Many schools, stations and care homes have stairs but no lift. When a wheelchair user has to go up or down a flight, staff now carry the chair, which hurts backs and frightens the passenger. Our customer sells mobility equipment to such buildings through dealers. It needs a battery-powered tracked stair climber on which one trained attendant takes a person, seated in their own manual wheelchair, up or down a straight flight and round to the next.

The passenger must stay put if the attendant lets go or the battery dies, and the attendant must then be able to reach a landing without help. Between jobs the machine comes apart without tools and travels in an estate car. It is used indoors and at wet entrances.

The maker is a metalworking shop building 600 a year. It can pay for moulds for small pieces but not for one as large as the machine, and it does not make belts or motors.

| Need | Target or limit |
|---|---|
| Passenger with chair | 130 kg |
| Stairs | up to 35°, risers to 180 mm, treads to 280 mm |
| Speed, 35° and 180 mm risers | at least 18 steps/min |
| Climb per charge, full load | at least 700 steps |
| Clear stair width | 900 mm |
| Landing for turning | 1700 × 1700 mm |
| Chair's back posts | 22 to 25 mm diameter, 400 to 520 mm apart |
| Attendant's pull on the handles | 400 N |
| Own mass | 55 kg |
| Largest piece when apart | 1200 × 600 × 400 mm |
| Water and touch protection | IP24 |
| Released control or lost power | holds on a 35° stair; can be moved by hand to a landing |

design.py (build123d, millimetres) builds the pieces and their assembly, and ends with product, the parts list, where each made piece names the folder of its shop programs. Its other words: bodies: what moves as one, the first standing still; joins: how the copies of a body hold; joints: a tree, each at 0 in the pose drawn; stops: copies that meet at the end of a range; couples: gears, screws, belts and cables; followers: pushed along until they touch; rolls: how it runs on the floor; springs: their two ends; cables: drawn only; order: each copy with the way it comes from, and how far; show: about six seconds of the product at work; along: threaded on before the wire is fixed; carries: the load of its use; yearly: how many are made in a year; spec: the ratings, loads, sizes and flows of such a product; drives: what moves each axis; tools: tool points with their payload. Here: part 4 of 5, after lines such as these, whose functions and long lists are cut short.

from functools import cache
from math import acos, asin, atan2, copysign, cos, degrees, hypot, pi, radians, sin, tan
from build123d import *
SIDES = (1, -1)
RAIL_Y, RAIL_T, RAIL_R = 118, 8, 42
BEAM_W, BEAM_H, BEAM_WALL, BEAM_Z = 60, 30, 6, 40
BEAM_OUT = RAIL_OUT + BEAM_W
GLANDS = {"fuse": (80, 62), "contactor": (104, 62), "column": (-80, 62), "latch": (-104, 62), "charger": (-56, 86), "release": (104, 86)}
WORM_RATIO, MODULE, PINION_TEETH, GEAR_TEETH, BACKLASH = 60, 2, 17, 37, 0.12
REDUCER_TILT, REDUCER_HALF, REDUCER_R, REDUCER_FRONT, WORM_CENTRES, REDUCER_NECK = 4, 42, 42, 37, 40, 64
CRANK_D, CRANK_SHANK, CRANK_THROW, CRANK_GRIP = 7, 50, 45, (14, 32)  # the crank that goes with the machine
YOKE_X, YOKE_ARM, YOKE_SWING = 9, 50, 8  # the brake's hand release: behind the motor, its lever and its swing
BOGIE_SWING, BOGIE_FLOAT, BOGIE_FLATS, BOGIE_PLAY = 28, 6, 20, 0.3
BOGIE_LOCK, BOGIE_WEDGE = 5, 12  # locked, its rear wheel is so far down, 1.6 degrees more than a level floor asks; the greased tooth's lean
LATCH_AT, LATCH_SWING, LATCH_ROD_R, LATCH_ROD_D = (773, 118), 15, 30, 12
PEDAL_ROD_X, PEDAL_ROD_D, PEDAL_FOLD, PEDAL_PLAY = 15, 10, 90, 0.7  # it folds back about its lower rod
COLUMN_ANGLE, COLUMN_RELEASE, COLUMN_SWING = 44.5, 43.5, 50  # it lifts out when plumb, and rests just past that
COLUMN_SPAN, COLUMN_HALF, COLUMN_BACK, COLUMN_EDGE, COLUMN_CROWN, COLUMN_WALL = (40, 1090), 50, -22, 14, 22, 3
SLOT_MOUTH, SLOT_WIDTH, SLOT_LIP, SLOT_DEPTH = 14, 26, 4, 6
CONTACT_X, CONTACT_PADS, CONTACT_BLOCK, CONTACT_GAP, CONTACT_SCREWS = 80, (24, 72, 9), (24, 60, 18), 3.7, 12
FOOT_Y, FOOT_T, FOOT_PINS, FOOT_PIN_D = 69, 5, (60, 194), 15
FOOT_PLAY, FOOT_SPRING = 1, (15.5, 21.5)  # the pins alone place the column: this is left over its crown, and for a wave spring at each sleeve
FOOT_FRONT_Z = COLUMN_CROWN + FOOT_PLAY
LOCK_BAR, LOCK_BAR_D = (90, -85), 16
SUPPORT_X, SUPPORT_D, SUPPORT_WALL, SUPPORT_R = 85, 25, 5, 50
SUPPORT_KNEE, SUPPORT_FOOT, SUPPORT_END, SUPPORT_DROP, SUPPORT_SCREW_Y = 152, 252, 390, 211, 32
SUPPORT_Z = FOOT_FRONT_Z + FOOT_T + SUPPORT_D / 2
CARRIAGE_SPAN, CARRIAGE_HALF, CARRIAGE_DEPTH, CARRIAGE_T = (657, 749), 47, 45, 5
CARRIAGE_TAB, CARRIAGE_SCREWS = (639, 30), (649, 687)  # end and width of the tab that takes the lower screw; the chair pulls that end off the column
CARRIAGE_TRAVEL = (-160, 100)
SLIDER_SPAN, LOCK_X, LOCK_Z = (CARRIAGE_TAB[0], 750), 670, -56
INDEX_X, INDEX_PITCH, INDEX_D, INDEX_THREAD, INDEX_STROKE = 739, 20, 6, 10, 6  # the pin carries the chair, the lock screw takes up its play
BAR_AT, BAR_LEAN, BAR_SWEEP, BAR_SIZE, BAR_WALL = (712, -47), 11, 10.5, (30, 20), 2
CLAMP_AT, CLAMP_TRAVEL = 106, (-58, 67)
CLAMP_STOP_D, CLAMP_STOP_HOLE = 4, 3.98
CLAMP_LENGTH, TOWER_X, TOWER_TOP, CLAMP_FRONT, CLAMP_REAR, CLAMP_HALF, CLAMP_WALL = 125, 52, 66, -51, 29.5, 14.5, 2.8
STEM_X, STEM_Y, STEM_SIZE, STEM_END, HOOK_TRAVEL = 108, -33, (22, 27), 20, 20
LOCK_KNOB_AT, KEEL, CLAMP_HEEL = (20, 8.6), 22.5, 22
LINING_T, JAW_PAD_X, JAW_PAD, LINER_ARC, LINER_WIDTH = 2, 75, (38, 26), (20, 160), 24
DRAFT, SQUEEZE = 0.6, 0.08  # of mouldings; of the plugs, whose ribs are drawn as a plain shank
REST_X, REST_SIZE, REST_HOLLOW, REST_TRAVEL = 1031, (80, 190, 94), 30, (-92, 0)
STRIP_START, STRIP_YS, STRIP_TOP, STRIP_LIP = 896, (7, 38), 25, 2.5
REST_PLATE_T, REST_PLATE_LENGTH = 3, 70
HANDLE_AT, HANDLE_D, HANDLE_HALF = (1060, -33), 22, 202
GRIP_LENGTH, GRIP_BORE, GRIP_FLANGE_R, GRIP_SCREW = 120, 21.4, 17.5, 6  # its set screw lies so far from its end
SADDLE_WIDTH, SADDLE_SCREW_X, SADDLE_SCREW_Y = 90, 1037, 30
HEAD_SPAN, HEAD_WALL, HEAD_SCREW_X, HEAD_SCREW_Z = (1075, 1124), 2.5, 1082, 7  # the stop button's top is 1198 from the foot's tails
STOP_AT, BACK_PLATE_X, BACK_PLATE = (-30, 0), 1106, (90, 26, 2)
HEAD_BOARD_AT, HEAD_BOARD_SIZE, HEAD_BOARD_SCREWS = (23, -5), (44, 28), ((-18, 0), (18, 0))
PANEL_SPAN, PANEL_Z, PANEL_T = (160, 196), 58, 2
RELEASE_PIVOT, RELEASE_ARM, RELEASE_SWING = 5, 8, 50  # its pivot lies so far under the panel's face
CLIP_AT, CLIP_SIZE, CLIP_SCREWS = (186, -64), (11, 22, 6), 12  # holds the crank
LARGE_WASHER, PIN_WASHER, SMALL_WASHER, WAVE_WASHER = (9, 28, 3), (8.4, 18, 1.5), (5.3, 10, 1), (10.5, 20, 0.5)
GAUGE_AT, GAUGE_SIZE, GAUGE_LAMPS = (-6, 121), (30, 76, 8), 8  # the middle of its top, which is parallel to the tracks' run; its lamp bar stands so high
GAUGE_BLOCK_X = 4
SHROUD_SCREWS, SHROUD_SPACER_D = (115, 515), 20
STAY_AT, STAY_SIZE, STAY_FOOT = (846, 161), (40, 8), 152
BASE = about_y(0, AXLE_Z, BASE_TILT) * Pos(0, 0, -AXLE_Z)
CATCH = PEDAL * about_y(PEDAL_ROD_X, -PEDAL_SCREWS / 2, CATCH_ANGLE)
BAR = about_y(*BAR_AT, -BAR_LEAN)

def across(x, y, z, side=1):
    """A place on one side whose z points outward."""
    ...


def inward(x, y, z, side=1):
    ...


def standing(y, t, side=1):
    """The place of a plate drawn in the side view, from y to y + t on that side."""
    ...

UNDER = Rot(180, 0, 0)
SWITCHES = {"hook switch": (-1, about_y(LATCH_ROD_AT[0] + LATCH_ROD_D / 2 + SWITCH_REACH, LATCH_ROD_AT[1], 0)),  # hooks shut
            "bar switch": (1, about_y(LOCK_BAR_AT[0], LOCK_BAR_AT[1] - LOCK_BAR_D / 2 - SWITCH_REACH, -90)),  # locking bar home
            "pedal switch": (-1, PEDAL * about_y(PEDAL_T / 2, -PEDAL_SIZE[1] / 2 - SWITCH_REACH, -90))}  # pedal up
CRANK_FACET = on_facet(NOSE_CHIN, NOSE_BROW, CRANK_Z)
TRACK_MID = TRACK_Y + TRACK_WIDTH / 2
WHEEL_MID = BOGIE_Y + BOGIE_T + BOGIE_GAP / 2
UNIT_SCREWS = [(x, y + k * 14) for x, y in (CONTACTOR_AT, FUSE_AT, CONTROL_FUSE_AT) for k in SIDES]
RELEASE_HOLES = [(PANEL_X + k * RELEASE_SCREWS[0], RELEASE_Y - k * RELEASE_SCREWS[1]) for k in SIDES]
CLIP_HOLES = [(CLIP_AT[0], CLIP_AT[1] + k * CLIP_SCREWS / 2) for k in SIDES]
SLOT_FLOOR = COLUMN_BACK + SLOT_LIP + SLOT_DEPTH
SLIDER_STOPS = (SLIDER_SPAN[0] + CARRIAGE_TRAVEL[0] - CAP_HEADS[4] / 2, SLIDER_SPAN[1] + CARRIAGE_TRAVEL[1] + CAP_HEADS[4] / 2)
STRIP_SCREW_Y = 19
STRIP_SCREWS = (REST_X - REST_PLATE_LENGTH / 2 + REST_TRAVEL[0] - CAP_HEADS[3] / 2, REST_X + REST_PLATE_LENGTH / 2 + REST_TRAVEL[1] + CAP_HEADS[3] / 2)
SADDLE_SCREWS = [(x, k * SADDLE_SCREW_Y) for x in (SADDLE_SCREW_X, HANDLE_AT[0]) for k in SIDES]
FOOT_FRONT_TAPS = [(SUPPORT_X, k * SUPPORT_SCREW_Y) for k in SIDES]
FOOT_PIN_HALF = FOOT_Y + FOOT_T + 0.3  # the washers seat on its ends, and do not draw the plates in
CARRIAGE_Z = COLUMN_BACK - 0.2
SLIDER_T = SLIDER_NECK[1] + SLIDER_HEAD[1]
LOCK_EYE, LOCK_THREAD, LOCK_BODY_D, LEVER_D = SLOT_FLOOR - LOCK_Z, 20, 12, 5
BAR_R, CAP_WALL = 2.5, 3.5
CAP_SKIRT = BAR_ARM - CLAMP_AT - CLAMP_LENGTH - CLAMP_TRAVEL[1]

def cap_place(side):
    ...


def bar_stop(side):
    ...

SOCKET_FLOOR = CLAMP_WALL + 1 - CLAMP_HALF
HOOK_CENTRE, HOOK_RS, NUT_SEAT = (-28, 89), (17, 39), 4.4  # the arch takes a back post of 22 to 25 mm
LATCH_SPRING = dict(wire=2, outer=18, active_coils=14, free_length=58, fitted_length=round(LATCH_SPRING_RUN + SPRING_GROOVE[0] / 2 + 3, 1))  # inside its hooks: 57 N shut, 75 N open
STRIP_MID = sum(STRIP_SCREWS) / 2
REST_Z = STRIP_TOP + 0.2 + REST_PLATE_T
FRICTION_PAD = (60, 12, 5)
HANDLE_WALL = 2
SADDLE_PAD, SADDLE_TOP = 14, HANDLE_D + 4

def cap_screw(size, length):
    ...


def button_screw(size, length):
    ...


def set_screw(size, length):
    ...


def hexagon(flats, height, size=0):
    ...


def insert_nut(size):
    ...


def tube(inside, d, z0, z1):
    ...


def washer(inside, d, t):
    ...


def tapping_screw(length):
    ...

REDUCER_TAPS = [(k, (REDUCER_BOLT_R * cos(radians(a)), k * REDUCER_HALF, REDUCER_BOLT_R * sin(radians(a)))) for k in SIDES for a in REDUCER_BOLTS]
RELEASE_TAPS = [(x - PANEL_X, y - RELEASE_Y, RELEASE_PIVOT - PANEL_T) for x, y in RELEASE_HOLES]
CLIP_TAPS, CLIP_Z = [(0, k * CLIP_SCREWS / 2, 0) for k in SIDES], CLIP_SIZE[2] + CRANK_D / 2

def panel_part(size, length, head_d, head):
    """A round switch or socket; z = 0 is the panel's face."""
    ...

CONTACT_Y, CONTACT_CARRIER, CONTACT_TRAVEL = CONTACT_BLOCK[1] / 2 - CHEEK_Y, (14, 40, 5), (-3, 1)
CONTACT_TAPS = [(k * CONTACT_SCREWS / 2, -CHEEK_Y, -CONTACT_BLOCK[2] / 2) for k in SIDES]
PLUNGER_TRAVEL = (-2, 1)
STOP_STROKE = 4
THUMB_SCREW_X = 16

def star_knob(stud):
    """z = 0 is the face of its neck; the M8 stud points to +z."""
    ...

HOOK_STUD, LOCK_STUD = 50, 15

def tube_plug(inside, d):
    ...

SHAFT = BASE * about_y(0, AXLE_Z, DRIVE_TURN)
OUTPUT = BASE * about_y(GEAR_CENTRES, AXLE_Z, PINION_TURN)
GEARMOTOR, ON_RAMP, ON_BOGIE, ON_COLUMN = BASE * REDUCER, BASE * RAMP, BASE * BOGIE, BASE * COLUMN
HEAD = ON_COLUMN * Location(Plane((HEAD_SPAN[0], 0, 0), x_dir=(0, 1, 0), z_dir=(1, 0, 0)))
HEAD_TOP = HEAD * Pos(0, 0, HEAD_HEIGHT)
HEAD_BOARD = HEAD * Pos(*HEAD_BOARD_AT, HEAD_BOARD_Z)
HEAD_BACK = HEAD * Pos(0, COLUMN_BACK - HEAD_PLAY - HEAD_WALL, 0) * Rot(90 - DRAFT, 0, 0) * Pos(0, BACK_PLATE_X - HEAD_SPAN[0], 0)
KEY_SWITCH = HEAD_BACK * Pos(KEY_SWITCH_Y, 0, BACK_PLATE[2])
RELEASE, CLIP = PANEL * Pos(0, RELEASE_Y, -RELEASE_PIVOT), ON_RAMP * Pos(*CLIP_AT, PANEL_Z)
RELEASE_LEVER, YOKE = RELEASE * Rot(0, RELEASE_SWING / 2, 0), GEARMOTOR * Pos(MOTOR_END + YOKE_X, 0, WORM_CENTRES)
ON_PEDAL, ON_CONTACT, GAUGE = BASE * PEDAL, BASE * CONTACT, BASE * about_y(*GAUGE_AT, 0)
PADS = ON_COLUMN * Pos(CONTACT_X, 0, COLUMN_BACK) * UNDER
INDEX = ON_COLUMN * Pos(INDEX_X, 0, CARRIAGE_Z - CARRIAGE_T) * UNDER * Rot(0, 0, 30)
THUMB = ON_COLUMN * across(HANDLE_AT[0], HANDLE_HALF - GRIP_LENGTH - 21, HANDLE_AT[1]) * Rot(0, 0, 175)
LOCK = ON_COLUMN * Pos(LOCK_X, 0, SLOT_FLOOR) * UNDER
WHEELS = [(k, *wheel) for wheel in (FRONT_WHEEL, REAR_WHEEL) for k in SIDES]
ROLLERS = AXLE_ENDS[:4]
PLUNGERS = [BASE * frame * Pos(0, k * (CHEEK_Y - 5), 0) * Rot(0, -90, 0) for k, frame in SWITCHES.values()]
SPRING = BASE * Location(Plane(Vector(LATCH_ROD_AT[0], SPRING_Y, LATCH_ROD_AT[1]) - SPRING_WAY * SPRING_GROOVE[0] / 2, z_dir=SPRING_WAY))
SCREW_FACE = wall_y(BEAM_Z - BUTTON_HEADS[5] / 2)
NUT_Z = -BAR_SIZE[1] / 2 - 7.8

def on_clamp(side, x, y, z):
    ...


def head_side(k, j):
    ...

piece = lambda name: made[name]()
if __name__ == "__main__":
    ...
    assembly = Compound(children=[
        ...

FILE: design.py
        RELEASE * piece("release_control"),  # Release control-1
        RELEASE_LEVER * piece("release_lever"),  # Release lever-1
        *[ON_RAMP * Pos(x, y, PANEL_Z) * button_screw(3, 6) for x, y in RELEASE_HOLES],  # Release screw
        CLIP * piece("crank_clip"),  # Crank clip-1
        *[ON_RAMP * Pos(x, y, PANEL_Z - PANEL_T) * UNDER * button_screw(3, 6) for x, y in CLIP_HOLES],  # Clip screw
        CLIP * Pos(0, 0, CLIP_Z) * UNDER * piece("hand_crank"),  # Hand crank-1
        BASE * piece("shroud"),  # Shroud-1
        *[BASE * across(x, BEAM_OUT, BEAM_Z, k) * Rot(0, 0, -90 * k) * piece("shroud_spacer") for k in SIDES for x in SHROUD_SCREWS],  # Shroud spacer
        *[BASE * across(x, SCREW_FACE, BEAM_Z, k) * button_screw(5, 20) for k in SIDES for x in SHROUD_SCREWS],  # Shroud screw
        *[BASE * Pos(STAY_AT[0], k * (RAIL_Y - STAY_SIZE[1] / 2), STAY_FOOT) * piece("horn_stay") for k in SIDES],  # Horn stay
        *[BASE * inward(STAY_AT[0], RAIL_Y - STAY_SIZE[1], STAY_AT[1], k) * washer(*SMALL_WASHER) for k in SIDES],  # Stay washer
        *[BASE * inward(STAY_AT[0], RAIL_Y - STAY_SIZE[1] - SMALL_WASHER[2], STAY_AT[1], k) * cap_screw(5, 16) for k in SIDES],  # Stay screw
        BASE * Pos(GAUGE_BLOCK_X, 0, GAUGE_AT[1]) * piece("gauge_block"),  # Gauge block-1
        GAUGE * piece("slope_gauge"),  # Slope gauge-1
        BASE * CRANK_FACET * piece("crank_plug"),  # Crank plug-1
        ON_COLUMN * piece("column"),  # Column-1
        ON_COLUMN * Location(Plane.YZ.offset(COLUMN_SPAN[0])) * piece("cord_grip"),  # Cord grip-1
        PADS * piece("contact_pads"),  # Contact pads-1
        PADS * Pos(0, 0, CONTACT_PADS[2]) * piece("contact_seal"),  # Contact seal-1
        *[PADS * Pos(0, k * SADDLE_SCREW_Y, CONTACT_PADS[2] - 3.5) * cap_screw(3, 12) for k in SIDES],  # Pad screw
        *[ON_COLUMN * standing(FOOT_Y, FOOT_T, k) * piece("foot_plate") for k in SIDES],  # Foot plate
        ON_COLUMN * Pos(0, 0, FOOT_FRONT_Z) * piece("foot_front"),  # Foot front-1
        ON_COLUMN * across(LOCK_BAR[0], 0, LOCK_BAR[1]) * piece("locking_bar"),  # Locking bar-1
        *[ON_COLUMN * across(x, 0, 0) * piece("foot_pin") for x in FOOT_PINS],  # Foot pin
        *[ON_COLUMN * across(x, COLUMN_HALF, 0, k) * piece("foot_sleeve") for k in SIDES for x in FOOT_PINS],  # Foot sleeve
        *[ON_COLUMN * across(x, FOOT_Y - FOOT_PLAY, 0, k) * washer(*FOOT_SPRING, FOOT_PLAY) for k in SIDES for x in FOOT_PINS],  # Foot spring
        *[ON_COLUMN * across(FOOT_PINS[0], FOOT_PIN_HALF, 0, k) * washer(*LARGE_WASHER) for k in SIDES],  # Foot washer
        *[ON_COLUMN * across(FOOT_PINS[1], FOOT_PIN_HALF, 0, k) * washer(*PIN_WASHER) for k in SIDES],  # Pin washer
        *[ON_COLUMN * across(x, FOOT_PIN_HALF + under[2], 0, k) * button_screw(8, 16) for k in SIDES for x, under in zip(FOOT_PINS, (LARGE_WASHER, PIN_WASHER))],  # Foot screw
        ON_COLUMN * Pos(SUPPORT_X, 0, SUPPORT_Z) * piece("wheel_support"),  # Wheel support-1
        *[ON_COLUMN * Pos(x, y, SUPPORT_Z + SUPPORT_D / 2) * washer(*SMALL_WASHER) for x, y in FOOT_FRONT_TAPS],  # Support washer
        *[ON_COLUMN * Pos(x, y, SUPPORT_Z + SUPPORT_D / 2 + 1) * button_screw(5, 30) for x, y in FOOT_FRONT_TAPS],  # Support screw
        *[ON_COLUMN * across(SUPPORT_X, SUPPORT_END, SUPPORT_Z - SUPPORT_DROP, k) * tube_plug(SUPPORT_D - 2 * SUPPORT_WALL, SUPPORT_D + 1) for k in SIDES],  # Support plug
        *[ON_COLUMN * Pos(x, 0, SLOT_FLOOR) * UNDER * cap_screw(4, 5) for x in SLIDER_STOPS],  # Slider stop
        ON_COLUMN * Pos(0, 0, CARRIAGE_Z) * piece("slider"),  # Slider-1
        ON_COLUMN * piece("carriage"),  # Carriage-1
        *[ON_COLUMN * Pos(x, 0, CARRIAGE_Z - CARRIAGE_T) * UNDER * button_screw(8, 14) for x in CARRIAGE_SCREWS],  # Carriage screw
        INDEX * piece("index_plunger"),  # Index plunger-1
        INDEX * piece("index_pin"),  # Index pin-1
        LOCK * piece("lock_screw"),  # Lock screw-1
        LOCK * Pos(0, 0, LOCK_EYE) * Rot(0, -90, 0) * piece("lock_lever"),  # Lock lever-1
        ON_COLUMN * BAR * piece("crossbar"),  # Crossbar-1
        *[ON_COLUMN * BAR * bar_stop(k) * Pos(0, 0, -BAR_SIZE[1]) * tube(0, CLAMP_STOP_D, 0, 24) for k in SIDES],  # Clamp stop
        *[ON_COLUMN * cap_place(k) * piece("bar_cap") for k in SIDES],  # Bar cap
        *[ON_COLUMN * cap_place(k) * across(0, BAR_SIZE[0] / 2 + CAP_WALL - 0.1, -CAP_SKIRT / 2) * tapping_screw(9.5) for k in SIDES],  # Cap screw
        on_clamp(1, 0, 0, 0) * piece("right_clamp"),  # Right clamp-1
        on_clamp(-1, 0, 0, 0) * piece("left_clamp"),  # Left clamp-1
        *[on_clamp(k, STEM_X, STEM_Y, 0) * Rot(90, 0, 0) * piece("clamp_hook") for k in SIDES],  # Clamp hook
        *[on_clamp(k, STEM_X, STEM_Y, 0) * Rot(90, 0, 0) * Pos(*HOOK_CENTRE) * piece("hook_liner") for k in SIDES],  # Hook liner
        *[on_clamp(k, TOWER_X, STEM_Y, TOWER_TOP) * Rot(0, DRAFT, 0) * Pos(JAW_PAD_X - TOWER_X, 0, 0) * piece("jaw_pad") for k in SIDES],  # Jaw pad
        *[on_clamp(k, STEM_X, STEM_Y, STEM_END + NUT_SEAT) * Rot(0, 0, 30) * hexagon(13, 6.8, 8) for k in SIDES],  # Hook nut
        *[on_clamp(k, STEM_X, STEM_Y, SOCKET_FLOOR) * piece("hook_spring") for k in SIDES],  # Hook spring
        *[on_clamp(k, STEM_X, STEM_Y, SOCKET_FLOOR + 0.3) * insert_nut(8) for k in SIDES],  # Keeper nut
        *[on_clamp(k, STEM_X, STEM_Y, -CLAMP_HALF + 0.4) * star_knob(HOOK_STUD) for k in SIDES],  # Hook knob
        *[on_clamp(k, *LOCK_KNOB_AT, NUT_Z) * hexagon(13, 6.8, 8) for k in SIDES],  # Lock nut
        *[on_clamp(k, *LOCK_KNOB_AT, -BAR_SIZE[1] / 2 - LOCK_STUD) * star_knob(LOCK_STUD) for k in SIDES],  # Lock knob
        *[ON_COLUMN * Pos(STRIP_MID, 0, 0) * Rot(0, 0, turn) * piece("headrest_strip") for turn in (0, 180)],  # Headrest strip
        *[ON_COLUMN * Pos(x, k * STRIP_SCREW_Y, STRIP_TOP) * cap_screw(3, 8) for x in STRIP_SCREWS for k in SIDES],  # Strip screw
        ON_COLUMN * Pos(REST_X, 0, 0) * piece("headrest_slide"),  # Headrest slide-1
        ON_COLUMN * Pos(REST_X, 0, REST_Z - REST_PLATE_T - FRICTION_PAD[2]) * piece("friction_pad"),  # Friction pad-1
        ON_COLUMN * Pos(REST_X, 0, REST_Z) * piece("headrest"),  # Headrest-1
        ON_COLUMN * Pos(HANDLE_AT[0], 0, HANDLE_AT[1]) * piece("handlebar"),  # Handlebar-1
        ON_COLUMN * Pos(HANDLE_AT[0], 0, COLUMN_BACK) * Rot(-90, 0, 0) * piece("handlebar_saddle"),  # Handlebar saddle-1
        *[ON_COLUMN * Pos(x, y, COLUMN_BACK - SADDLE_PAD) * UNDER * button_screw(6, 25) for x, y in SADDLE_SCREWS[:2]],  # Saddle screw
        *[ON_COLUMN * Pos(x, y, COLUMN_BACK - SADDLE_TOP) * UNDER * button_screw(6, 35) for x, y in SADDLE_SCREWS[2:]],  # Handlebar screw
        *[ON_COLUMN * across(HANDLE_AT[0], HANDLE_HALF - GRIP_LENGTH, HANDLE_AT[1], k) * piece("grip") for k in SIDES],  # Grip
        *[ON_COLUMN * across(HANDLE_AT[0], HANDLE_HALF, HANDLE_AT[1], k) * tube_plug(HANDLE_D - 2 * HANDLE_WALL, 25) for k in SIDES],  # Handlebar plug
        *[ON_COLUMN * Pos(HANDLE_AT[0] - (HANDLE_D + SQUEEZE) / 2 + HANDLE_WALL - 8, k * (HANDLE_HALF - GRIP_SCREW), HANDLE_AT[1]) * Rot(0, -90, 0) * set_screw(4, 8) for k in SIDES],  # Grip screw
        THUMB * piece("thumb_switch"),  # Thumb switch-1
        THUMB * piece("thumb_lever"),  # Thumb lever-1
        THUMB * across(-THUMB_SCREW_X, 4.5, 5) * cap_screw(3, 10),  # Collar screw-1
        HEAD * piece("control_housing"),  # Control housing-1
        *[head_side(k, j) * button_screw(3, 6) for k in SIDES for j in SIDES],  # Housing screw
        HEAD_TOP * Pos(*HEAD_BOARD_AT, 0) * piece("keypad_foil"),  # Keypad foil-1
        HEAD_BOARD * piece("head_board"),  # Head board-1
        *[HEAD_BOARD * Pos(x, y, 0) * UNDER * tapping_screw(9.5) for x, y in HEAD_BOARD_SCREWS],  # Head board screw
        HEAD_TOP * Pos(*STOP_AT, 0) * piece("stop_switch"),  # Stop switch-1
        HEAD_TOP * Pos(*STOP_AT, 0) * piece("stop_button"),  # Stop button-1
        HEAD_TOP * Pos(*STOP_AT, -HEAD_WALL) * tube(16, 21, -4, 0),  # Stop nut-1
        HEAD_BACK * piece("back_plate"),  # Back plate-1
        KEY_SWITCH * panel_part(12, 20, 15, 3),  # Key switch-1
        KEY_SWITCH * Pos(0, 0, -HEAD_WALL - BACK_PLATE[2]) * tube(12, 15, -3, 0),  # Key switch nut-1
    ])


# ---------------------------------------------------------------- product

def at(frame, x=0, y=0, z=0):
    return [round(v, 3) for v in (frame * Pos(x, y, z)).position]


def way(frame, x, y, z):
    return [round(v, 5) for v in ((frame * Pos(x, y, z)).position - frame.position).normalized()]


def copies(name, *numbers):
    return [f"{name}-{n}" for n in numbers]


def run(name, first, last):
    return copies(name, *range(first, last + 1))


PITCHES = {3: 0.5, 4: 0.7, 5: 0.8, 6: 1, 8: 1.25}


def thread(d, start, end, male=False, pitch=None):
    return {"male": male, "d": d, "pitch": pitch or PITCHES[d], "from": list(start), "to": list(end)}


def own(material, finish, **more):
    return {"material": material, "finish": finish, **more}


def unit(name, material, finish, grams, **more):
    return {"bought": name, "material": material, "finish": finish, "grams": grams, **more}


def panel_thread(d):
    return [thread(d, (0, 0, 0), (0, 0, -10), True, 1)]


def ring_nut(d, z0, z1, grams):
    return unit(f"knurled ring nut M{d}x1", "brass C360", "nickel", grams, threads=[thread(d, (0, 0, z0), (0, 0, z1), False, 1)])


BLUE, BLACK, GREY = "#24509a plastic", "#262626 plastic", "#8e8e8e plastic"
ALUMINIUM, PROFILE, STEEL = own("aluminium 6061-T6", "aluminium"), own("aluminium 6063-T6", "aluminium"), own("structural steel S355", "zinc steel")
TURNED = own("free-cutting steel 11SMnPb30", "zinc steel")
GEARMOTOR_NAME = "brushless gear motor 24 V 500 W 3000 rpm with Hall sensors, thermistor, spring-applied brake with hand release, and self-locking worm reducer 60:1, hollow shaft 18 mm, worm end for a hand crank"
TRACK_NAME = "endless timing belt T10 2200 x 45 with aramid cords, nylon-faced teeth and a cleated non-marking rubber back"
CONTACT_NAME, INDEX_NAME = "spring-pin docking connector, ten poles, 30 V 2 A", "index plunger M10x1 with a 6 mm pin, sprung to engage"
STOP_NAME, THUMB_NAME = "mushroom stop switch 16 mm, 24 V 3 A, normally closed, latching", "thumb lever switch for a 22 mm handlebar, two poles, 24 V 1 A, up-off-down, sprung to off"
RELEASE_NAME = "control lever with Bowden cable, a detent at each end, and a sealed contact 24 V 3 A that opens as it is pulled"
LIMIT_NAME = "sealed plunger microswitch, changeover, 24 V 3 A"
UNIT_THREADS = [thread(4, (0, k * 14, 0), (0, k * 14, 9)) for k in SIDES]

MADE = {
    "Side rail": ALUMINIUM, "Cross member": ALUMINIUM, "Right track beam": PROFILE, "Left track beam": PROFILE, "Ramp beam": PROFILE, "Front block": ALUMINIUM, "Front plate": ALUMINIUM,
    "Track guide": own("HDPE", BLACK), "Ramp guide": own("HDPE", BLACK), "Return shoe": own("HDPE", BLACK),
    "Drive shaft": own("steel C45", "steel"), "Drive pulley": PROFILE, "Gear": own("alloy steel 42CrMo4", "steel"), "Pinion": own("alloy steel 42CrMo4", "steel"),
    "Drive sleeve": ALUMINIUM, "Long sleeve": ALUMINIUM, "Bearing plate": ALUMINIUM, "Torque sleeve": TURNED,
    "Gear case": own("aluminium 6061-T6", "#1e1e1e paint"), "Gear cover": own("aluminium 5052-H32", "#1e1e1e paint"), "End washer": TURNED,
    "Roller axle": TURNED, "Track roller": ALUMINIUM, "Roller spacer": TURNED, "Roller sleeve": TURNED, "Roller cap": TURNED, "Tensioner": ALUMINIUM,
    "Right bogie bracket": STEEL, "Left bogie bracket": STEEL, "Bogie stop": STEEL, "Bogie axle": own("steel C45", "zinc steel"), "Inner bogie plate": STEEL, "Outer bogie plate": STEEL,
    "Bogie bush": own("phosphor bronze", "bronze"), "Wheel axle": TURNED, "Wheel spacer": TURNED, "Wheel sleeve": TURNED,
    "Front hub": own("aluminium 6061-T6", "#8e8e8e paint"), "Rear hub": own("aluminium 6061-T6", "#8e8e8e paint"),
    "Front tread": own("rubber NR", GREY), "Rear tread": own("rubber NR", GREY),
    "Seat cheek": STEEL, "Tie bar": STEEL, "Mounting bar": STEEL, "Latch hook": STEEL, "Latch rod": TURNED,
    "Stop bar": STEEL, "Catch pin": STEEL, "Centring cone": ALUMINIUM, "Pedal rod": TURNED, "Latch shaft": TURNED, "Latch washer": {**TURNED, "folder": "end_washer"}, "Pedal": own("mild steel S235", "zinc steel"),
    "Latch sleeve": ALUMINIUM, "Latch spring": own("stainless steel 304", "steel"),
    "Tray": own("aluminium 5052-H32", "aluminium"), "Battery strap": own("mild steel S235", "zinc steel"), "Battery pad": own("foam", BLACK), "Heat block": ALUMINIUM,
    "Controller board": own("FR4", "green plastic"), "Panel": own("aluminium 5052-H32", "black paint"), "Shroud": own("ABS", BLUE), "Shroud spacer": own("ABS", BLACK), "Horn stay": own("ABS", BLACK), "Gauge block": own("ABS", BLACK),
    "Column": PROFILE, "Cord grip": own("rubber EPDM", "black rubber"), "Contact seal": own("foam", BLACK), "Foot plate": STEEL, "Foot front": STEEL, "Locking bar": STEEL, "Foot pin": TURNED, "Foot sleeve": ALUMINIUM, "Wheel support": STEEL,
    "Slider": own("brass C360", "brass", threads=[thread(8, (LOCK_X, 0, 0), (LOCK_X, 0, SLIDER_T)), thread(INDEX_THREAD, (INDEX_X, 0, 0), (INDEX_X, 0, SLIDER_T), pitch=1)]),
    "Lock screw": {**TURNED, "threads": [thread(8, (0, 0, 0), (0, 0, LOCK_THREAD - 2), True)]}, "Carriage": STEEL, "Lock lever": TURNED, "Crossbar": STEEL,
    "Bar cap": own("PA6", BLUE), "Right clamp": own("PA6-GF30", BLUE), "Left clamp": own("PA6-GF30", BLUE), "Clamp hook": own("PA6-GF30", BLUE), "Hook spring": own("stainless steel 304", "steel"),
    "Jaw pad": own("rubber EPDM", BLUE), "Hook liner": own("rubber EPDM", BLUE),
    "Headrest strip": own("aluminium 6063-T6", "#1e1e1e paint"), "Headrest slide": own("aluminium 6063-T6", "#1e1e1e paint"), "Friction pad": own("foam", BLACK),
    "Headrest": own("foam", BLACK), "Handlebar": own("stainless steel 304", "stainless steel"), "Handlebar saddle": PROFILE, "Grip": own("TPE", BLUE),
    "Control housing": own("ABS", BLUE), "Back plate": own("ABS", BLUE), "Head board": own("FR4", "green plastic"), "Keypad foil": own("TPE", "clear"),
}

# Every screw in metal goes in with medium-strength thread locker, which is not listed as a join
STANDARD = {
    "Beam screw": "ISO4762 M8x25", "Ramp screw": "ISO4762 M8x16", "Guide screw": "ISO10642 M5x12", "Ramp guide screw": "ISO10642 M5x12", "Block screw": "ISO4762 M8x20",
    "Nose screw": "ISO4762 M8x16", "Bearing plate screw": "ISO4762 M6x25", "Torque bolt": "ISO4762 M8x40", "Pinion screw": "ISO4762 M8x16",
    "Plate screw": "ISO10642 M6x16", "Case screw": "ISO4762 M6x55", "End screw": "ISO10642 M5x12", "Knee screw": "ISO10642 M6x25",
    "Roller screw": "ISO10642 M6x20", "Tensioner screw": "ISO4762 M6x35", "Jack screw": "ISO4017 M6x70", "Jack nut": "ISO4035 M6", "Bracket screw": "ISO10642 M6x12",
    "Axle set screw": "ISO4026 M5x10", "Wheel screw": "ISO7380 M6x12", "Tie screw": "ISO7380 M8x20", "Latch screw": "ISO7380 M6x16", "Latch shaft screw": "ISO10642 M5x12",
    "Pedal washer": "DIN137 M10", "Pedal stop": "ISO2338 6x10", "Contact screw": "ISO7380 M4x12", "Pad screw": "ISO4762 M3x12", "Stay screw": "ISO4762 M5x16", "Stay washer": "ISO7089 M5",
    "Pedal screw": "ISO7380 M5x12", "Spring anchor": "ISO4017 M6x45", "Anchor nut": "ISO7040 M6", "Switch screw": "ISO4762 M3x16", "Tray screw": "ISO7380 M5x10", "Clinch nut": "CLINCH M5",
    "Release screw": "ISO7380 M3x6", "Clip screw": "ISO7380 M3x6", "Strap screw": "ISO7380 M5x8", "Unit screw": "ISO7380 M4x8", "Heat block screw": "ISO7380 M4x6", "Standoff": "STANDOFF M3x8", "Board screw": "ISO4762 M3x6",
    "Gland": "GLAND M12", "Gland nut": "ISO4035 M12x1.5", "Shroud screw": "ISO7380 M5x20", "Foot screw": "ISO7380 M8x16", "Support screw": "ISO7380 M5x30", "Support washer": "ISO7089 M5", "Slider stop": "ISO4762 M4x5",
    "Carriage screw": "ISO7380 M8x14", "Clamp stop": "ISO2338 4x24", "Cap screw": "TAPPING 2.9x9.5", "Hook nut": "ISO4032 M8", "Keeper nut": "ISO7040 M8", "Lock nut": "ISO4032 M8", "Strip screw": "ISO4762 M3x8",
    "Saddle screw": "ISO7380 M6x25", "Handlebar screw": "ISO7380 M6x35", "Housing screw": "ISO7380 M3x6", "Grip screw": "ISO4026 M4x8", "Collar screw": "ISO4762 M3x10", "Head board screw": "TAPPING 2.9x9.5",
    **{f"{where} bearing {ring}": f"BEARING {number}" for where, number in (("End", 6004), ("Case", 6005), ("Roller", 6002), ("Wheel", 6000)) for ring in ("outer", "inner")},
}

UNITS = {
    "Reducer case": unit(GEARMOTOR_NAME, "aluminium A380", "#1e1e1e paint", 1700, threads=[thread(6, p, (p[0], p[1] - 14 * k, p[2])) for k, p in REDUCER_TAPS]),
    "Reducer output": unit(GEARMOTOR_NAME, "steel C45", "steel", 700),
    "Motor": unit(GEARMOTOR_NAME, "mild steel S235", "black paint", 2700), "Rotor": unit(GEARMOTOR_NAME, "steel C45", "steel", 1050),
    "Brake": unit(GEARMOTOR_NAME, "mild steel S235", "zinc steel", 1000), "Brake yoke": unit(GEARMOTOR_NAME, "mild steel S235", "zinc steel", 35), "Hall sensor": unit(GEARMOTOR_NAME, "ABS", BLACK, 40),
    "Track": unit(TRACK_NAME, "rubber NR", "black rubber", 720), "Track facing": unit(TRACK_NAME, "fabric", BLACK, 270),
    "Shim ring": unit("shim ring DIN 988 20x28x1", "spring steel", "steel", 2), "Bearing spring": unit("wave spring washer for a 42 mm bearing bore, 34 x 41.5, 2.5 free, 150 N at 1 mm", "spring steel", "steel", 2),
    **dict.fromkeys(("Foot washer", "Torque washer", "Pinion washer"), unit("washer ISO 7094 M8", "mild steel S235", "zinc steel", 13)), "Pin washer": unit("washer 8.4 x 18 x 1.5", "mild steel S235", "zinc steel", 2),
    "Foot spring": unit("wave spring washer 15.5 x 21.5 x 0.3, 2 free, 60 N at 1 mm", "stainless spring steel 301", "steel", 0.4),
    "Pulley key": unit("parallel key DIN 6885 A 8x7x40", "steel C45", "steel", 17), "Gear key": unit("parallel key DIN 6885 A 8x7x45", "steel C45", "steel", 19),
    "Pinion key": unit("parallel key DIN 6885 A 6x6x56", "steel C45", "steel", 15), "Torque buffer": unit("rubber buffer ring 12 x 28 x 6, 70 Shore A", "rubber EPDM", "black rubber", 3.5),
    "Battery": unit("lithium-ion battery pack 25.9 V 18.2 Ah 40 A, sealed to IP54, with protection board, thermistor and a charging port fused at 7.5 A", "ABS V0", BLACK, 3100),
    "Contactor": unit("contactor 24 V 50 A, coil 3 W", "PBT-GF30 V0", BLACK, 160, threads=UNIT_THREADS),
    "Fuse holder": unit("fuse holder with MIDI fuse 40 A 32 V", "PBT-GF30 V0", BLACK, 60, threads=UNIT_THREADS),
    "Control fuse holder": unit("fuse holder with blade fuse 2 A 32 V", "PBT-GF30 V0", BLACK, 30, threads=UNIT_THREADS),
    "Main switch": unit("battery main switch 32 V 50 A, 22 mm", "PA6-GF30 V0", "#c0281e plastic", 70, threads=panel_thread(22)), "Main switch nut": ring_nut(22, -5, 0, 11),
    "Charging socket": unit("charging socket 29.4 V 5 A, three poles, keyed, with cap and a sealed break contact 24 V 3 A that the plug opens", "PA6-GF30 V0", BLACK, 25, threads=panel_thread(22)), "Charging socket nut": ring_nut(22, -5, 0, 11),
    "Release control": unit(RELEASE_NAME, "zinc", "zinc steel", 45, threads=[thread(3, p, (p[0], p[1], p[2] - 7)) for p in RELEASE_TAPS]), "Release lever": unit(RELEASE_NAME, "mild steel S235", "#c0281e paint", 6),
    "Hand crank": unit("hand crank with a 6 mm hexagon end, 45 mm throw and a turning grip", "steel C45", "zinc steel", 45),
    "Crank clip": unit("spring clip for a 7 mm rod, with two M3 inserts", "PA6", BLACK, 3, threads=[thread(3, p, (p[0], p[1], CLIP_SIZE[2] - 1)) for p in CLIP_TAPS]),
    "Contact block": unit(CONTACT_NAME, "PBT-GF30 V0", BLACK, 25, threads=[thread(4, p, (p[0], p[1] + 9, p[2])) for p in CONTACT_TAPS]), "Contact pins": unit(CONTACT_NAME, "brass C360", "brass", 8),
    "Contact pads": unit("pad block of a docking connector, ten poles, 30 V 2 A", "PBT-GF30 V0", BLACK, 20),
    "Slope gauge": unit("sealed slope gauge with lamp bar and buzzer, 5 V 0.02 A, 0 to 60 degrees, analogue output", "PC", BLACK, 14),
    "Index plunger": unit(INDEX_NAME, "free-cutting steel 11SMnPb30", "zinc steel", 22, threads=[thread(INDEX_THREAD, (0, 0, 0), (0, 0, 0.5 - CARRIAGE_T - SLIDER_T), True, 1)]),
    "Index pin": unit(INDEX_NAME, "stainless steel 303", "steel", 20),
    "Carrying grip": unit("rubber grip sleeve 120 long for a 20 mm bar", "rubber EPDM", "black rubber", 32), "Crank plug": unit("blanking plug for a 12 mm hole", "LDPE", BLUE, 0.5),
    "Thermal pad": unit("self-adhesive thermal gap pad 84 x 30 x 2, 3 W/mK", "silicone", "grey rubber", 13),

    "Latch switch": unit(LIMIT_NAME, "PBT-GF30 V0", BLACK, 7), "Switch plunger": unit(LIMIT_NAME, "stainless steel 304", "steel", 1),
    "Stop switch": unit(STOP_NAME, "PA6", BLACK, 14, threads=panel_thread(16)), "Stop button": unit(STOP_NAME, "PC", "#c8323c plastic", 6), "Stop nut": ring_nut(16, -4, 0, 4.5),
    "Key switch": unit("key switch 12 mm, 24 V 1 A", "zinc", "nickel", 15, threads=panel_thread(12)), "Key switch nut": ring_nut(12, -3, 0, 1.5),
    "Thumb switch": unit(THUMB_NAME, "PA6", BLUE, 15, threads=[thread(3, (-THUMB_SCREW_X, -0.6, 5), (-THUMB_SCREW_X, -6, 5))]), "Thumb lever": unit(THUMB_NAME, "PA6", "#1c2c5a plastic", 10),
    "Hook knob": unit("star knob 50 mm with stud M8x50", "PA6", BLACK, 45, threads=[thread(8, (0, 0, 0), (0, 0, HOOK_STUD), True)]),
    "Lock knob": unit("star knob 50 mm with stud M8x15", "PA6", BLACK, 32, threads=[thread(8, (0, 0, 0), (0, 0, LOCK_STUD), True)]),
    "Support plug": unit("ribbed tube plug 25 x 5", "LDPE", BLACK, 3), "Handlebar plug": unit("handlebar end plug 22 x 2", "LDPE", BLACK, 4),
}

NAMED = {1: "right", -1: "left"}
NUMBER = {1: 1, -1: 2}
CLAMPS = {1: "Right clamp-1", -1: "Left clamp-1"}
BEAMS = {1: "Right track beam-1", -1: "Left track beam-1"}
BRACKETS = {1: "Right bogie bracket-1", -1: "Left bogie bracket-1"}
ROLLER_NAMES = [f"{NAMED[k]} {what}" for what in ("knee roller", "upper idler") for k in SIDES]
ROLLER_COPIES = run("Track roller", 1, 4)
WHEEL_NAMES = [f"{NAMED[k]} {what} wheel" for what in ("front", "rear") for k in SIDES]
HUBS, TREADS = run("Front hub", 1, 2) + run("Rear hub", 1, 2), run("Front tread", 1, 2) + run("Rear tread", 1, 2)
Y = [0, 1, 0]
UP, DOWN, REARWARD = way(BASE, 0, 0, 1), way(BASE, 0, 0, -1), way(BASE, 1, 0, 0)
UP_COLUMN, DOWN_COLUMN, FORE, AFT = way(ON_COLUMN, 1, 0, 0), way(ON_COLUMN, -1, 0, 0), way(ON_COLUMN, 0, 0, 1), way(ON_COLUMN, 0, 0, -1)


def pair(name, n):
    """The two copies that belong to the n-th wheel, roller or side."""
    return copies(name, 2 * n - 1, 2 * n)


bodies = {
    "frame": ["Side rail-1"],
    "drive shaft": ["Drive shaft-1", "Gear-1", "Gear key-1", "Drive sleeve-1", "Long sleeve-1", *run("Case bearing inner", 1, 2), *run("Pulley key", 1, 2), *run("Drive pulley", 1, 2), *run("Shim ring", 1, 2), *run("End bearing inner", 1, 2)],
    "pinion": ["Reducer output-1", "Pinion-1", "Pinion key-1", "Pinion washer-1", "Pinion screw-1"],
    "rotor": ["Rotor-1"],
    "brake yoke": ["Brake yoke-1"],
    "brake release": ["Release lever-1"],
    **{name: [ROLLER_COPIES[n], *pair("Roller bearing outer", n + 1)] for n, name in enumerate(ROLLER_NAMES)},
    **{f"{NAMED[k]} bogie bush": [f"Bogie bush-{n}"] for k, n in NUMBER.items()},
    **{f"{NAMED[k]} bogie": [f"Inner bogie plate-{n}", f"Outer bogie plate-{n}"]
       + [c for w in (n, n + 2) for c in (f"Wheel axle-{w}", f"Wheel sleeve-{w}", *pair("Wheel screw", w), *pair("Wheel spacer", w), *pair("Wheel bearing inner", w))] for k, n in NUMBER.items()},
    **{name: [HUBS[n], TREADS[n], *pair("Wheel bearing outer", n + 1)] for n, name in enumerate(WHEEL_NAMES)},
    "latch": ["Latch shaft-1", "Latch rod-1"]
    + [c for name in ("Latch hook", "Latch screw", "Latch sleeve", "Latch washer", "Latch shaft screw", "Pedal stop", "Pedal washer") for c in run(name, 1, 2)],
    "pedal": ["Pedal-1", *run("Pedal rod", 1, 2), *run("Pedal screw", 1, 4)],
    "column": ["Column-1", "Cord grip-1", "Contact pads-1", "Contact seal-1", "Keypad foil-1", "Foot front-1", "Locking bar-1", "Wheel support-1", "Handlebar-1", "Handlebar saddle-1", "Thumb switch-1", "Collar screw-1", "Control housing-1", "Back plate-1", "Head board-1", "Stop switch-1", "Stop nut-1", "Key switch-1", "Key switch nut-1"]
    + [c for name in ("Foot plate", "Foot pin", "Foot washer", "Pin washer", "Pad screw", "Support washer", "Support screw", "Support plug", "Slider stop", "Headrest strip", "Saddle screw", "Handlebar screw", "Grip", "Grip screw", "Handlebar plug", "Head board screw") for c in run(name, 1, 2)]
    + [c for name in ("Foot sleeve", "Foot spring", "Foot screw", "Strip screw", "Housing screw") for c in run(name, 1, 4)],
    "carriage": ["Carriage-1", "Slider-1", "Crossbar-1", "Index plunger-1", *run("Carriage screw", 1, 2), *run("Clamp stop", 1, 2), *run("Bar cap", 1, 2), *run("Cap screw", 1, 2)],
    "carriage lock": ["Lock screw-1", "Lock lever-1"],
    "index pin": ["Index pin-1"],
    **{f"{NAMED[k]} {what}": members for k, n in NUMBER.items() for what, members in (
        ("clamp", [CLAMPS[k], f"Lock nut-{n}", f"Hook spring-{n}", f"Jaw pad-{n}"]), ("lock knob", [f"Lock knob-{n}"]), ("hook knob", [f"Hook knob-{n}", f"Keeper nut-{n}"]), ("hook", [f"Clamp hook-{n}", f"Hook nut-{n}", f"Hook liner-{n}"]))},
    "headrest": ["Headrest-1", "Headrest slide-1", "Friction pad-1"],
    **{name: [f"Switch plunger-{n}"] for n, name in enumerate(SWITCHES, 1)},
    "contact pins": ["Contact pins-1"],
    "stop button": ["Stop button-1"],
    "thumb lever": ["Thumb lever-1"],
}

joins = [
    *[[f"{where} bearing inner-{n}", "Drive shaft-1", "press"] for where in ("End", "Case") for n in (1, 2)], ["Case bearing outer-1", "Gear case-1", "press"],
    *[[c, roller, "press"] for n, roller in enumerate(ROLLER_COPIES) for c in pair("Roller bearing outer", n + 1)],
    *[[c, hub, "press"] for n, hub in enumerate(HUBS) for c in pair("Wheel bearing outer", n + 1)],
    *[[t, hub, "overmould"] for t, hub in zip(TREADS, HUBS)],
    *[[f"Bogie stop-{n}", BRACKETS[k], "weld"] for k, n in NUMBER.items()],
    *[[f"Seat cheek-{n}", bar, "weld"] for n in (1, 2) for bar in ("Tie bar-1", "Tie bar-2", "Mounting bar-1", "Stop bar-1", f"Catch pin-{n}")],  # MIG fillets
    *[[f"Centring cone-{n}", "Mounting bar-1", "glue"] for n in (1, 2)], *[[f"Pedal stop-{n}", f"Latch hook-{n}", "press"] for n in (1, 2)],
    *[[f"Foot plate-{n}", other, "weld"] for n in (1, 2) for other in ("Foot front-1", "Locking bar-1", "Wheel support-1")], ["Wheel support-1", "Foot front-1", "weld"],
    ["Crossbar-1", "Carriage-1", "weld"], *[[c, "Crossbar-1", "press"] for c in run("Clamp stop", 1, 2)],
    ["Lock lever-1", "Lock screw-1", "glue"],  # retaining compound
    *[[c, "Tray-1", "press"] for c in run("Clinch nut", 1, 4) + run("Standoff", 1, 6)],
    *[[c, "Shroud-1", "glue"] for c in run("Shroud spacer", 1, 4) + run("Horn stay", 1, 2) + ["Gauge block-1"]], ["Slope gauge-1", "Gauge block-1", "glue"], ["Crank plug-1", "Shroud-1", "press"],
    ["Thermal pad-1", "Heat block-1", "glue"], ["Battery pad-1", "Battery strap-1", "glue"], ["Carrying grip-1", "Roller axle-2", "press"], ["Hand crank-1", "Crank clip-1", "snap"],
    *[[a, b, "glue"] for k, n in NUMBER.items() for a, b in ((f"Jaw pad-{n}", CLAMPS[k]), (f"Hook liner-{n}", f"Clamp hook-{n}"))],
    *[[f"{a}-{n}", b, "press"] for n in (1, 2) for a, b in (("Support plug", "Wheel support-1"), ("Handlebar plug", "Handlebar-1"), ("Grip", "Handlebar-1"))],
    ["Cord grip-1", "Column-1", "glue"], ["Contact seal-1", "Contact pads-1", "glue"], ["Keypad foil-1", "Control housing-1", "glue"], ["Back plate-1", "Control housing-1", "glue"],
    ["Thumb switch-1", "Handlebar-1", "clamp"], ["Headrest-1", "Headrest slide-1", "glue"], ["Friction pad-1", "Headrest slide-1", "glue"],
]


def joint(name, kind, on, point, axis, **more):
    return {"name": name, "type": kind, "on": on, "moves": more.pop("moves", name), "at": point, "axis": axis, **more}


UNLATCHED, UNPINNED = {"pedal": PEDAL_FOLD, "latch": LATCH_SWING}, {"carriage lock": 80, "index pin": INDEX_STROKE}
joints = [
    joint("track drive", "hinge", "frame", at(SHAFT), Y, moves="drive shaft"),
    joint("pinion", "hinge", "frame", at(OUTPUT), Y),
    joint("rotor", "hinge", "frame", at(GEARMOTOR, 0, 0, WORM_CENTRES), way(GEARMOTOR, 1, 0, 0)),
    joint("brake release", "hinge", "frame", at(RELEASE), Y, range=[-RELEASE_SWING, 0], holds_by=["Release lever-1", "Release control-1"]),
    joint("brake yoke", "hinge", "frame", at(YOKE), Y, range=[0, YOKE_SWING]),
    *[joint(name, "hinge", "frame", at(BASE, x, k * TRACK_MID, z), Y) for name, (k, x, z) in zip(ROLLER_NAMES, ROLLERS)],
    *[joint(f"{NAMED[k]} bogie", "hinge", "frame", at(ON_BOGIE, 0, k * WHEEL_MID), Y, moves=f"{NAMED[k]} bogie bush", range=[-BOGIE_SWING, BOGIE_SWING], holds_by="load") for k in SIDES],
    *[joint(f"{NAMED[k]} bogie lock", "slide", f"{NAMED[k]} bogie bush", at(ON_BOGIE, 0, k * WHEEL_MID), way(ON_BOGIE, 0, 0, 1), moves=f"{NAMED[k]} bogie",
            range=[0, BOGIE_FLOAT], after={f"{NAMED[k]} bogie": BOGIE_LOCK}, holds_by="load") for k in SIDES],
    *[joint(name, "hinge", f"{NAMED[k]} bogie", at(ON_BOGIE, x, k * WHEEL_MID, z), Y) for name, (k, x, z) in zip(WHEEL_NAMES, WHEELS)],
    joint("latch", "hinge", "frame", at(BASE, LATCH_AT[0], 0, LATCH_AT[1]), Y, range=[0, LATCH_SWING], after={"pedal": PEDAL_FOLD}),
    joint("pedal", "hinge", "latch", at(BASE * CATCH), Y, range=[0, PEDAL_FOLD], holds_by=["Pedal washer-1", "Pedal-1"]),
    *[joint(name, "slide", "frame", at(place), way(place, 0, 0, -1), range=list(PLUNGER_TRAVEL)) for name, place in zip(SWITCHES, PLUNGERS)],
    joint("contact pins", "slide", "frame", at(ON_CONTACT), way(ON_CONTACT, 0, 0, -1), range=list(CONTACT_TRAVEL)),
    joint("column tilt", "hinge", "frame", at(ON_COLUMN), Y, moves="column", range=[-COLUMN_SWING, 0], after=UNLATCHED, holds_by=["Latch hook-1", "Locking bar-1"]),
    joint("carriage", "slide", "column", at(ON_COLUMN, BAR_AT[0], 0, SLOT_FLOOR - SLOT_DEPTH / 2), UP_COLUMN, range=list(CARRIAGE_TRAVEL), after=UNPINNED, holds_by=["Index pin-1", "Column-1"]),
    joint("index pin", "slide", "carriage", at(INDEX), AFT, range=[0, INDEX_STROKE], holds_by="hand"),
    joint("carriage lock", "screw", "carriage", at(LOCK), AFT, range=[0, 80], pitch=PITCHES[8]),
    *[j for k, n in NUMBER.items() for side in [NAMED[k]] for j in (
        joint(f"{side} clamp", "slide", "carriage", at(on_clamp(k, TOWER_X, 0, 0)), way(on_clamp(k, 0, 0, 0), 1, 0, 0), range=list(CLAMP_TRAVEL), after={f"{side} lock knob": 180}, holds_by=[f"Lock knob-{n}", "Crossbar-1"]),
        joint(f"{side} lock knob", "screw", f"{side} clamp", at(on_clamp(k, *LOCK_KNOB_AT, NUT_Z)), way(on_clamp(k, 0, 0, 0), 0, 0, -1), range=[0, 180], pitch=PITCHES[8]),
        joint(f"{side} hook knob", "hinge", f"{side} clamp", at(on_clamp(k, STEM_X, STEM_Y, -CLAMP_HALF)), way(on_clamp(k, 0, 0, 0), 0, 0, 1), range=[0, HOOK_TRAVEL / PITCHES[8] * 360]),
        joint(f"{side} hook", "slide", f"{side} clamp", at(on_clamp(k, STEM_X, STEM_Y, 40)), way(on_clamp(k, 0, 0, 0), 0, 0, 1), range=[-HOOK_TRAVEL, 0]))],
    joint("headrest", "slide", "column", at(ON_COLUMN, REST_X, 0, STRIP_TOP), UP_COLUMN, range=list(REST_TRAVEL), holds_by=["Friction pad-1", "Column-1"]),
    joint("stop button", "slide", "column", at(HEAD_TOP, *STOP_AT), UP_COLUMN, range=[-STOP_STROKE, 0], holds_by=["Stop button-1", "Stop switch-1"]),
    joint("thumb lever", "hinge", "column", at(THUMB, 0, 0, 15), Y, range=[-20, 20], holds_by="hand"),  # a spring inside the unit returns it to off
]

stops = [
    *[{"joint": f"{NAMED[k]} bogie", "at": j * BOGIE_SWING, "between": [f"Inner bogie plate-{n}", f"Bogie stop-{n}"]} for k, n in NUMBER.items() for j in SIDES],
    *[{"joint": f"{NAMED[k]} bogie lock", "at": end, "between": [f"Inner bogie plate-{n}", f"Bogie bush-{n}"]} for k, n in NUMBER.items() for end in (0, BOGIE_FLOAT)],
    *[{"joint": "latch", "at": end, "between": ["Latch rod-1", "Seat cheek-1"]} for end in (0, LATCH_SWING)],
    {"joint": "pedal", "at": 0, "between": ["Pedal-1", "Latch hook-1"]}, {"joint": "pedal", "at": PEDAL_FOLD, "between": ["Pedal-1", "Pedal stop-1"]},
    {"joint": "column tilt", "at": 0, "between": ["Locking bar-1", "Seat cheek-1"]}, {"joint": "column tilt", "at": -COLUMN_SWING, "between": ["Foot plate-1", "Stop bar-1"]},
    *[{"joint": "carriage", "at": end, "between": ["Slider-1", f"Slider stop-{n}"]} for n, end in enumerate(CARRIAGE_TRAVEL, 1)],
    *[{"joint": f"{NAMED[k]} clamp", "at": end, "between": [CLAMPS[k], f"{stop}-{n}"]} for k, n in NUMBER.items() for end, stop in zip(CLAMP_TRAVEL, ("Clamp stop", "Bar cap"))],
    *[{"joint": "headrest", "at": end, "between": ["Headrest slide-1", f"Strip screw-{n}"]} for n, end in zip((1, 3), REST_TRAVEL)],
    {"joint": "stop button", "at": -STOP_STROKE, "between": ["Stop button-1", "Stop switch-1"]},
]

couples = [
    {"follows": "pinion", "drive": "track drive", "ratio": -GEAR_TEETH / PINION_TEETH, "between": ["Pinion-1", "Gear-1"]},
    {"follows": "rotor", "drive": "pinion", "ratio": WORM_RATIO, "between": ["Rotor-1", "Reducer output-1"], "unit": True},
    {"follows": "brake yoke", "drive": "brake release", "ratio": -YOKE_SWING / RELEASE_SWING, "cable": True},
    *[{"follows": name, "drive": "track drive", "between": [roller, f"Drive pulley-{NUMBER[k]}"], "belt": f"Track facing-{NUMBER[k]}"}
      for name, roller, (k, _, _) in zip(ROLLER_NAMES, ROLLER_COPIES, ROLLERS)],
    *[{"follows": f"{NAMED[k]} hook", "drive": f"{NAMED[k]} hook knob", "ratio": -PITCHES[8] / 360, "between": [f"Hook nut-{n}", f"Hook knob-{n}"]} for k, n in NUMBER.items()],
]

springs = [
    {"copy": "Latch spring-1", "from": ["latch", at(SPRING)], "to": ["frame", at(SPRING, 0, 0, LATCH_SPRING["fitted_length"])]},
    *[{"copy": f"Hook spring-{n}", "from": [f"{NAMED[k]} clamp", at(on_clamp(k, STEM_X, STEM_Y, SOCKET_FLOOR))], "to": [f"{NAMED[k]} hook", at(on_clamp(k, STEM_X, STEM_Y, STEM_END))]} for k, n in NUMBER.items()],
]


def put(names, source=None, travel=30, **more):
    return {"put": [names] if isinstance(names, str) else names, **({"from": source, "travel": travel} if source else {}), **more}


def group(name, *steps):
    return {"group": name, "steps": list(steps)}


def out(k):
    return [0, k, 0]


def scaled(direction, length):
    return [round(v * length, 3) for v in direction]


def bearing(where, n):
    return [f"{where} bearing outer-{n}", f"{where} bearing inner-{n}"]


def side_group(k):
    n = NUMBER[k]
    return group(f"{NAMED[k]} side", put(f"Side rail-{n}"), put(f"Front block-{n}", out(k)), put(pair("Block screw", n), out(-k)), put(f"Ramp beam-{n}", out(k)), put(pair("Ramp screw", n), out(k), 70))


def roller_steps(i, k):
    """The i-th axle end takes a roller, or a return shoe."""
    n = i + 1
    if i < len(ROLLERS):
        steps = [group(ROLLER_NAMES[i], put(ROLLER_COPIES[i]), put(bearing("Roller", 2 * n - 1), out(-k)), put(f"Roller sleeve-{n}", out(k), 50), put(bearing("Roller", 2 * n), out(k))), put("@" + ROLLER_NAMES[i], out(k), 70)]
    else:
        steps = [put(f"Return shoe-{NUMBER[k]}", out(k), 70)]
    return [put(f"Roller spacer-{n}", out(k), 60), *steps, put(f"Roller cap-{n}", out(k))] + ([put(f"Roller screw-{n - 2}", out(k))] if n > 2 else [])


def tensioner_steps(k):
    n, name = NUMBER[k], f"{NAMED[k]} tensioner"
    return [group(name, put(f"Tensioner-{n}"), put(f"Jack screw-{n}", way(ON_RAMP, -1, 0, 0), 75), put(f"Jack nut-{n}", way(ON_RAMP, 1, 0, 0), 35)), put("@" + name, way(ON_RAMP, 0, 0, -1), 60)]


def track_steps(k):
    n = NUMBER[k]
    return [put(f"Axle set screw-{n}", DOWN, 15), put(f"Track guide-{n}", DOWN), put(run("Guide screw", 5 * n - 4, 5 * n), DOWN), put(f"Ramp guide-{n}", way(ON_RAMP, 0, 0, -1)), put(pair("Ramp guide screw", n), way(ON_RAMP, 0, 0, -1)),
            put(f"Pulley key-{n}", way(SHAFT, 1, 0, 0), 8), put(f"Drive pulley-{n}", out(k), 70), put(f"Shim ring-{n}", out(k)), put(bearing("End", n), out(k)),
            *[step for i in (n - 1, n + 1, n + 3) for step in roller_steps(i, k)],
            put([f"Track facing-{n}", f"Track-{n}"], in_place="wound"),  # one endless belt, slipped on from the side with its idler slack
            group(f"{NAMED[k]} front plate", put(f"Front plate-{n}"), put(f"Bearing spring-{n}", out(-k))), put(f"@{NAMED[k]} front plate", out(k)), put(pair("Plate screw", n), out(k)),
            group(f"{NAMED[k]} bracket", put(BRACKETS[k]), put(f"Bogie stop-{n}", out(k))), put(f"@{NAMED[k]} bracket", out(k), 70), put(run("Bracket screw", 4 * n - 3, 4 * n) + [f"Knee screw-{n}"], out(k))]


def bogie_steps(k):
    n, steps = NUMBER[k], []
    for w in (n, n + 2):
        steps += [group(WHEEL_NAMES[w - 1], put(HUBS[w - 1]), put(TREADS[w - 1], out(k), 35), put(bearing("Wheel", 2 * w - 1), out(-k)), put(f"Wheel sleeve-{w}", out(k)), put(bearing("Wheel", 2 * w), out(k))),
                  put(f"Wheel axle-{w}", out(k)), put(f"Wheel screw-{2 * w - 1}", out(-k)), put(f"Wheel spacer-{2 * w - 1}", out(k), 45), put("@" + WHEEL_NAMES[w - 1], out(k), 45), put(f"Wheel spacer-{2 * w}", out(k))]
    return [group(f"{NAMED[k]} bogie", put(f"Inner bogie plate-{n}"), put(f"Bogie bush-{n}", out(k)), *steps, put(f"Outer bogie plate-{n}", out(k)), put(copies("Wheel screw", 2 * n, 2 * n + 4), out(k))),
            put(f"@{NAMED[k]} bogie", out(k), 60), put(f"End washer-{n}", out(k)), put(f"End screw-{n}", out(k))]


def clamp_steps(k):
    n, frame = NUMBER[k], on_clamp(k, 0, 0, 0)
    outward, forward, back = way(frame, 1, 0, 0), way(frame, 0, 0, 1), way(frame, 0, 0, -1)
    return [put(f"Clamp stop-{n}", forward),
            group(f"{NAMED[k]} clamp", put(CLAMPS[k]), put(f"Lock nut-{n}", way(frame, -1, 0, 0)), put(f"Lock knob-{n}", back), put(f"Jaw pad-{n}", forward),
                  put(f"Hook knob-{n}", back, 60), put(f"Keeper nut-{n}", forward, 90), put(f"Hook spring-{n}", forward, 90),
                  group(f"{NAMED[k]} hook", put(f"Clamp hook-{n}"), put(f"Hook nut-{n}", way(frame, 0, 1, 0)), put(f"Hook liner-{n}", back, 15)), put(f"@{NAMED[k]} hook", forward, 60)),
            put(f"@{NAMED[k]} clamp", outward, 200), put(f"Bar cap-{n}", outward), put(f"Cap screw-{n}", way(ON_COLUMN * cap_place(k), 0, 1, 0))]


order = [
    side_group(-1), put("@left side"), put(run("Cross member", 1, 3), out(1)), put(BEAMS[-1], out(-1), 70), put(run("Beam screw", 4, 6) + ["Nose screw-2"], out(-1), 90),
    put(run("Roller axle", 1, 3), out(1), 70), put("Carrying grip-1", out(1), 250),
    group("seat",
          group("seat weldment", put("Seat cheek-1"), put(["Tie bar-1", "Tie bar-2", "Mounting bar-1", "Stop bar-1"], out(-1), 170), put("Seat cheek-2", out(-1), 100),
                *[put(f"Catch pin-{n}", out(k)) for k, n in NUMBER.items()]), put("@seat weldment"),
          *[step for n, (k, _) in enumerate(SWITCHES.values(), 1) for step in (put([f"Latch switch-{n}", f"Switch plunger-{n}"], out(-k), 10), put(pair("Switch screw", n), out(-k), 20))],
          put(["Contact block-1", "Contact pins-1"], way(ON_CONTACT, 0, 0, 1)), put(run("Contact screw", 1, 2), out(-1)),
          put(["Latch shaft-1", "Latch rod-1"], out(1), 130), put("Spring anchor-1", out(1), 50), put("Latch spring-1", DOWN, 60), put("Anchor nut-1", out(-1), 14),
          *[step for k, n in NUMBER.items() for step in (put([f"Centring cone-{n}", f"Latch sleeve-{n}"], out(k), 40), put(f"Latch hook-{n}", out(k)), put([f"Latch washer-{n}", f"Latch screw-{n}", f"Pedal stop-{n}"], out(k)),
                                                         put(f"Latch shaft screw-{n}", out(k)))],
          put("Pedal rod-2", out(1), 140), *[put(f"Pedal washer-{n}", out(k)) for k, n in NUMBER.items()],
          put("Pedal-1", way(ON_PEDAL, -1, 0, 2), 70), put("Pedal rod-1", way(ON_PEDAL, 1, 0, 0)), *[put(pair("Pedal screw", n), out(k)) for k, n in NUMBER.items()]),
    put("@seat", out(1)), put(run("Tie screw", 3, 4), out(-1)),
    group("drive", put("Drive shaft-1"), group("case", put("Gear case-1"), put(bearing("Case", 1), out(1), 50)), put("@case", out(1), 160),
          put("Gear key-1", path=[scaled(way(SHAFT, 1, 0, 0), 6), [0, 50, 0]]), put("Gear-1", out(1), 150),
          put(["Reducer case-1", "Reducer output-1", "Motor-1", "Rotor-1", "Brake-1", "Brake yoke-1", "Hall sensor-1"], out(-1), 60),
          group("pinion", put("Pinion-1"), put("Pinion key-1", way(OUTPUT, 1, 0, 0), 10)), put("@pinion", out(1), 140), put("Pinion washer-1", out(-1)), put("Pinion screw-1", out(-1)),
          put("Gear cover-1", out(1), 120), put(run("Case screw", 1, 3), out(1), 60), put("Drive sleeve-1", out(1), 100),
          put(bearing("Case", 2), out(-1), 160), put("Bearing plate-1", out(-1), 160), put(run("Bearing plate screw", 1, 3), out(-1)), put("Long sleeve-1", out(-1), 150)),
    put("@drive", out(1), 100), put("Torque buffer-1", REARWARD), put("Torque buffer-2", UP), put("Torque sleeve-1", UP), put("Torque washer-1", UP), put("Torque bolt-1", UP, 50),
    side_group(1), put("@right side", out(1), 90), put(BEAMS[1], out(1), 70), put(run("Beam screw", 1, 3) + ["Nose screw-1"], out(1), 90), put(run("Tie screw", 1, 2), out(1)),
    put("Bogie axle-1", out(1), 450), *[step for k in SIDES for step in tensioner_steps(k)],
    put("Panel-1", way(ON_RAMP, 0, 0, -1), 60),
    *[put(pair("Tensioner screw", n), path=[scaled(out(-k), 42), scaled(way(ON_RAMP, 0, 0, -1), 90)]) for k, n in NUMBER.items()],
    put(["Main switch-1", "Charging socket-1"], way(ON_RAMP, 0, 0, 1), 45), put(["Main switch nut-1", "Charging socket nut-1"], way(ON_RAMP, 0, 0, -1), 45),
    *track_steps(1), *track_steps(-1),
    group("tray", put("Tray-1"), put(run("Clinch nut", 1, 4) + run("Standoff", 1, 6), DOWN, 15), put(["Heat block-1", "Contactor-1", "Fuse holder-1", "Control fuse holder-1"], UP),
          put(run("Heat block screw", 1, 2) + run("Unit screw", 1, len(UNIT_SCREWS)), DOWN), put("Thermal pad-1", UP), put("Controller board-1", UP), put(run("Board screw", 1, 6), UP)),
    put("@tray", DOWN, 80), put(run("Tray screw", 1, 9), DOWN), put(run("Gland", 1, len(GLANDS)), REARWARD, 15), put(run("Gland nut", 1, len(GLANDS)), way(BASE, -1, 0, 0), 15),
    put("Battery-1", UP, 110), group("strap", put("Battery strap-1"), put("Battery pad-1", DOWN, 90)), put("@strap", UP, 110), put(run("Strap screw", 1, 4), UP),
    *bogie_steps(1), *bogie_steps(-1),
    group("shroud", put("Shroud-1"), *[put(pair("Shroud spacer", n), out(-k)) for k, n in NUMBER.items()], put(run("Horn stay", 1, 2), DOWN),
          put("Gauge block-1", DOWN), put("Slope gauge-1", DOWN), put("Crank plug-1", way(BASE * CRANK_FACET, 0, 0, 1))), put("@shroud", UP, 260),
    *[step for k, n in NUMBER.items() for step in (put(pair("Shroud screw", n), out(k)), *[put(f"Stay {what}-{n}", path=[scaled(out(-k), 32), scaled(way(ON_RAMP, 1, 0, 0), 150)]) for what in ("washer", "screw")])],
    put(["Release control-1", "Release lever-1"], way(RELEASE_LEVER, 0, 0, -1), 60), put(run("Release screw", 1, 2), way(ON_RAMP, 0, 0, 1)),
    put("Crank clip-1", way(ON_RAMP, 0, 0, 1)), put(run("Clip screw", 1, 2), way(ON_RAMP, 0, 0, -1)), put("Hand crank-1", path=[scaled(way(ON_RAMP, 0, 0, 1), CRANK_D + 1), scaled(way(ON_RAMP, 1, 0, 0), 120)]),
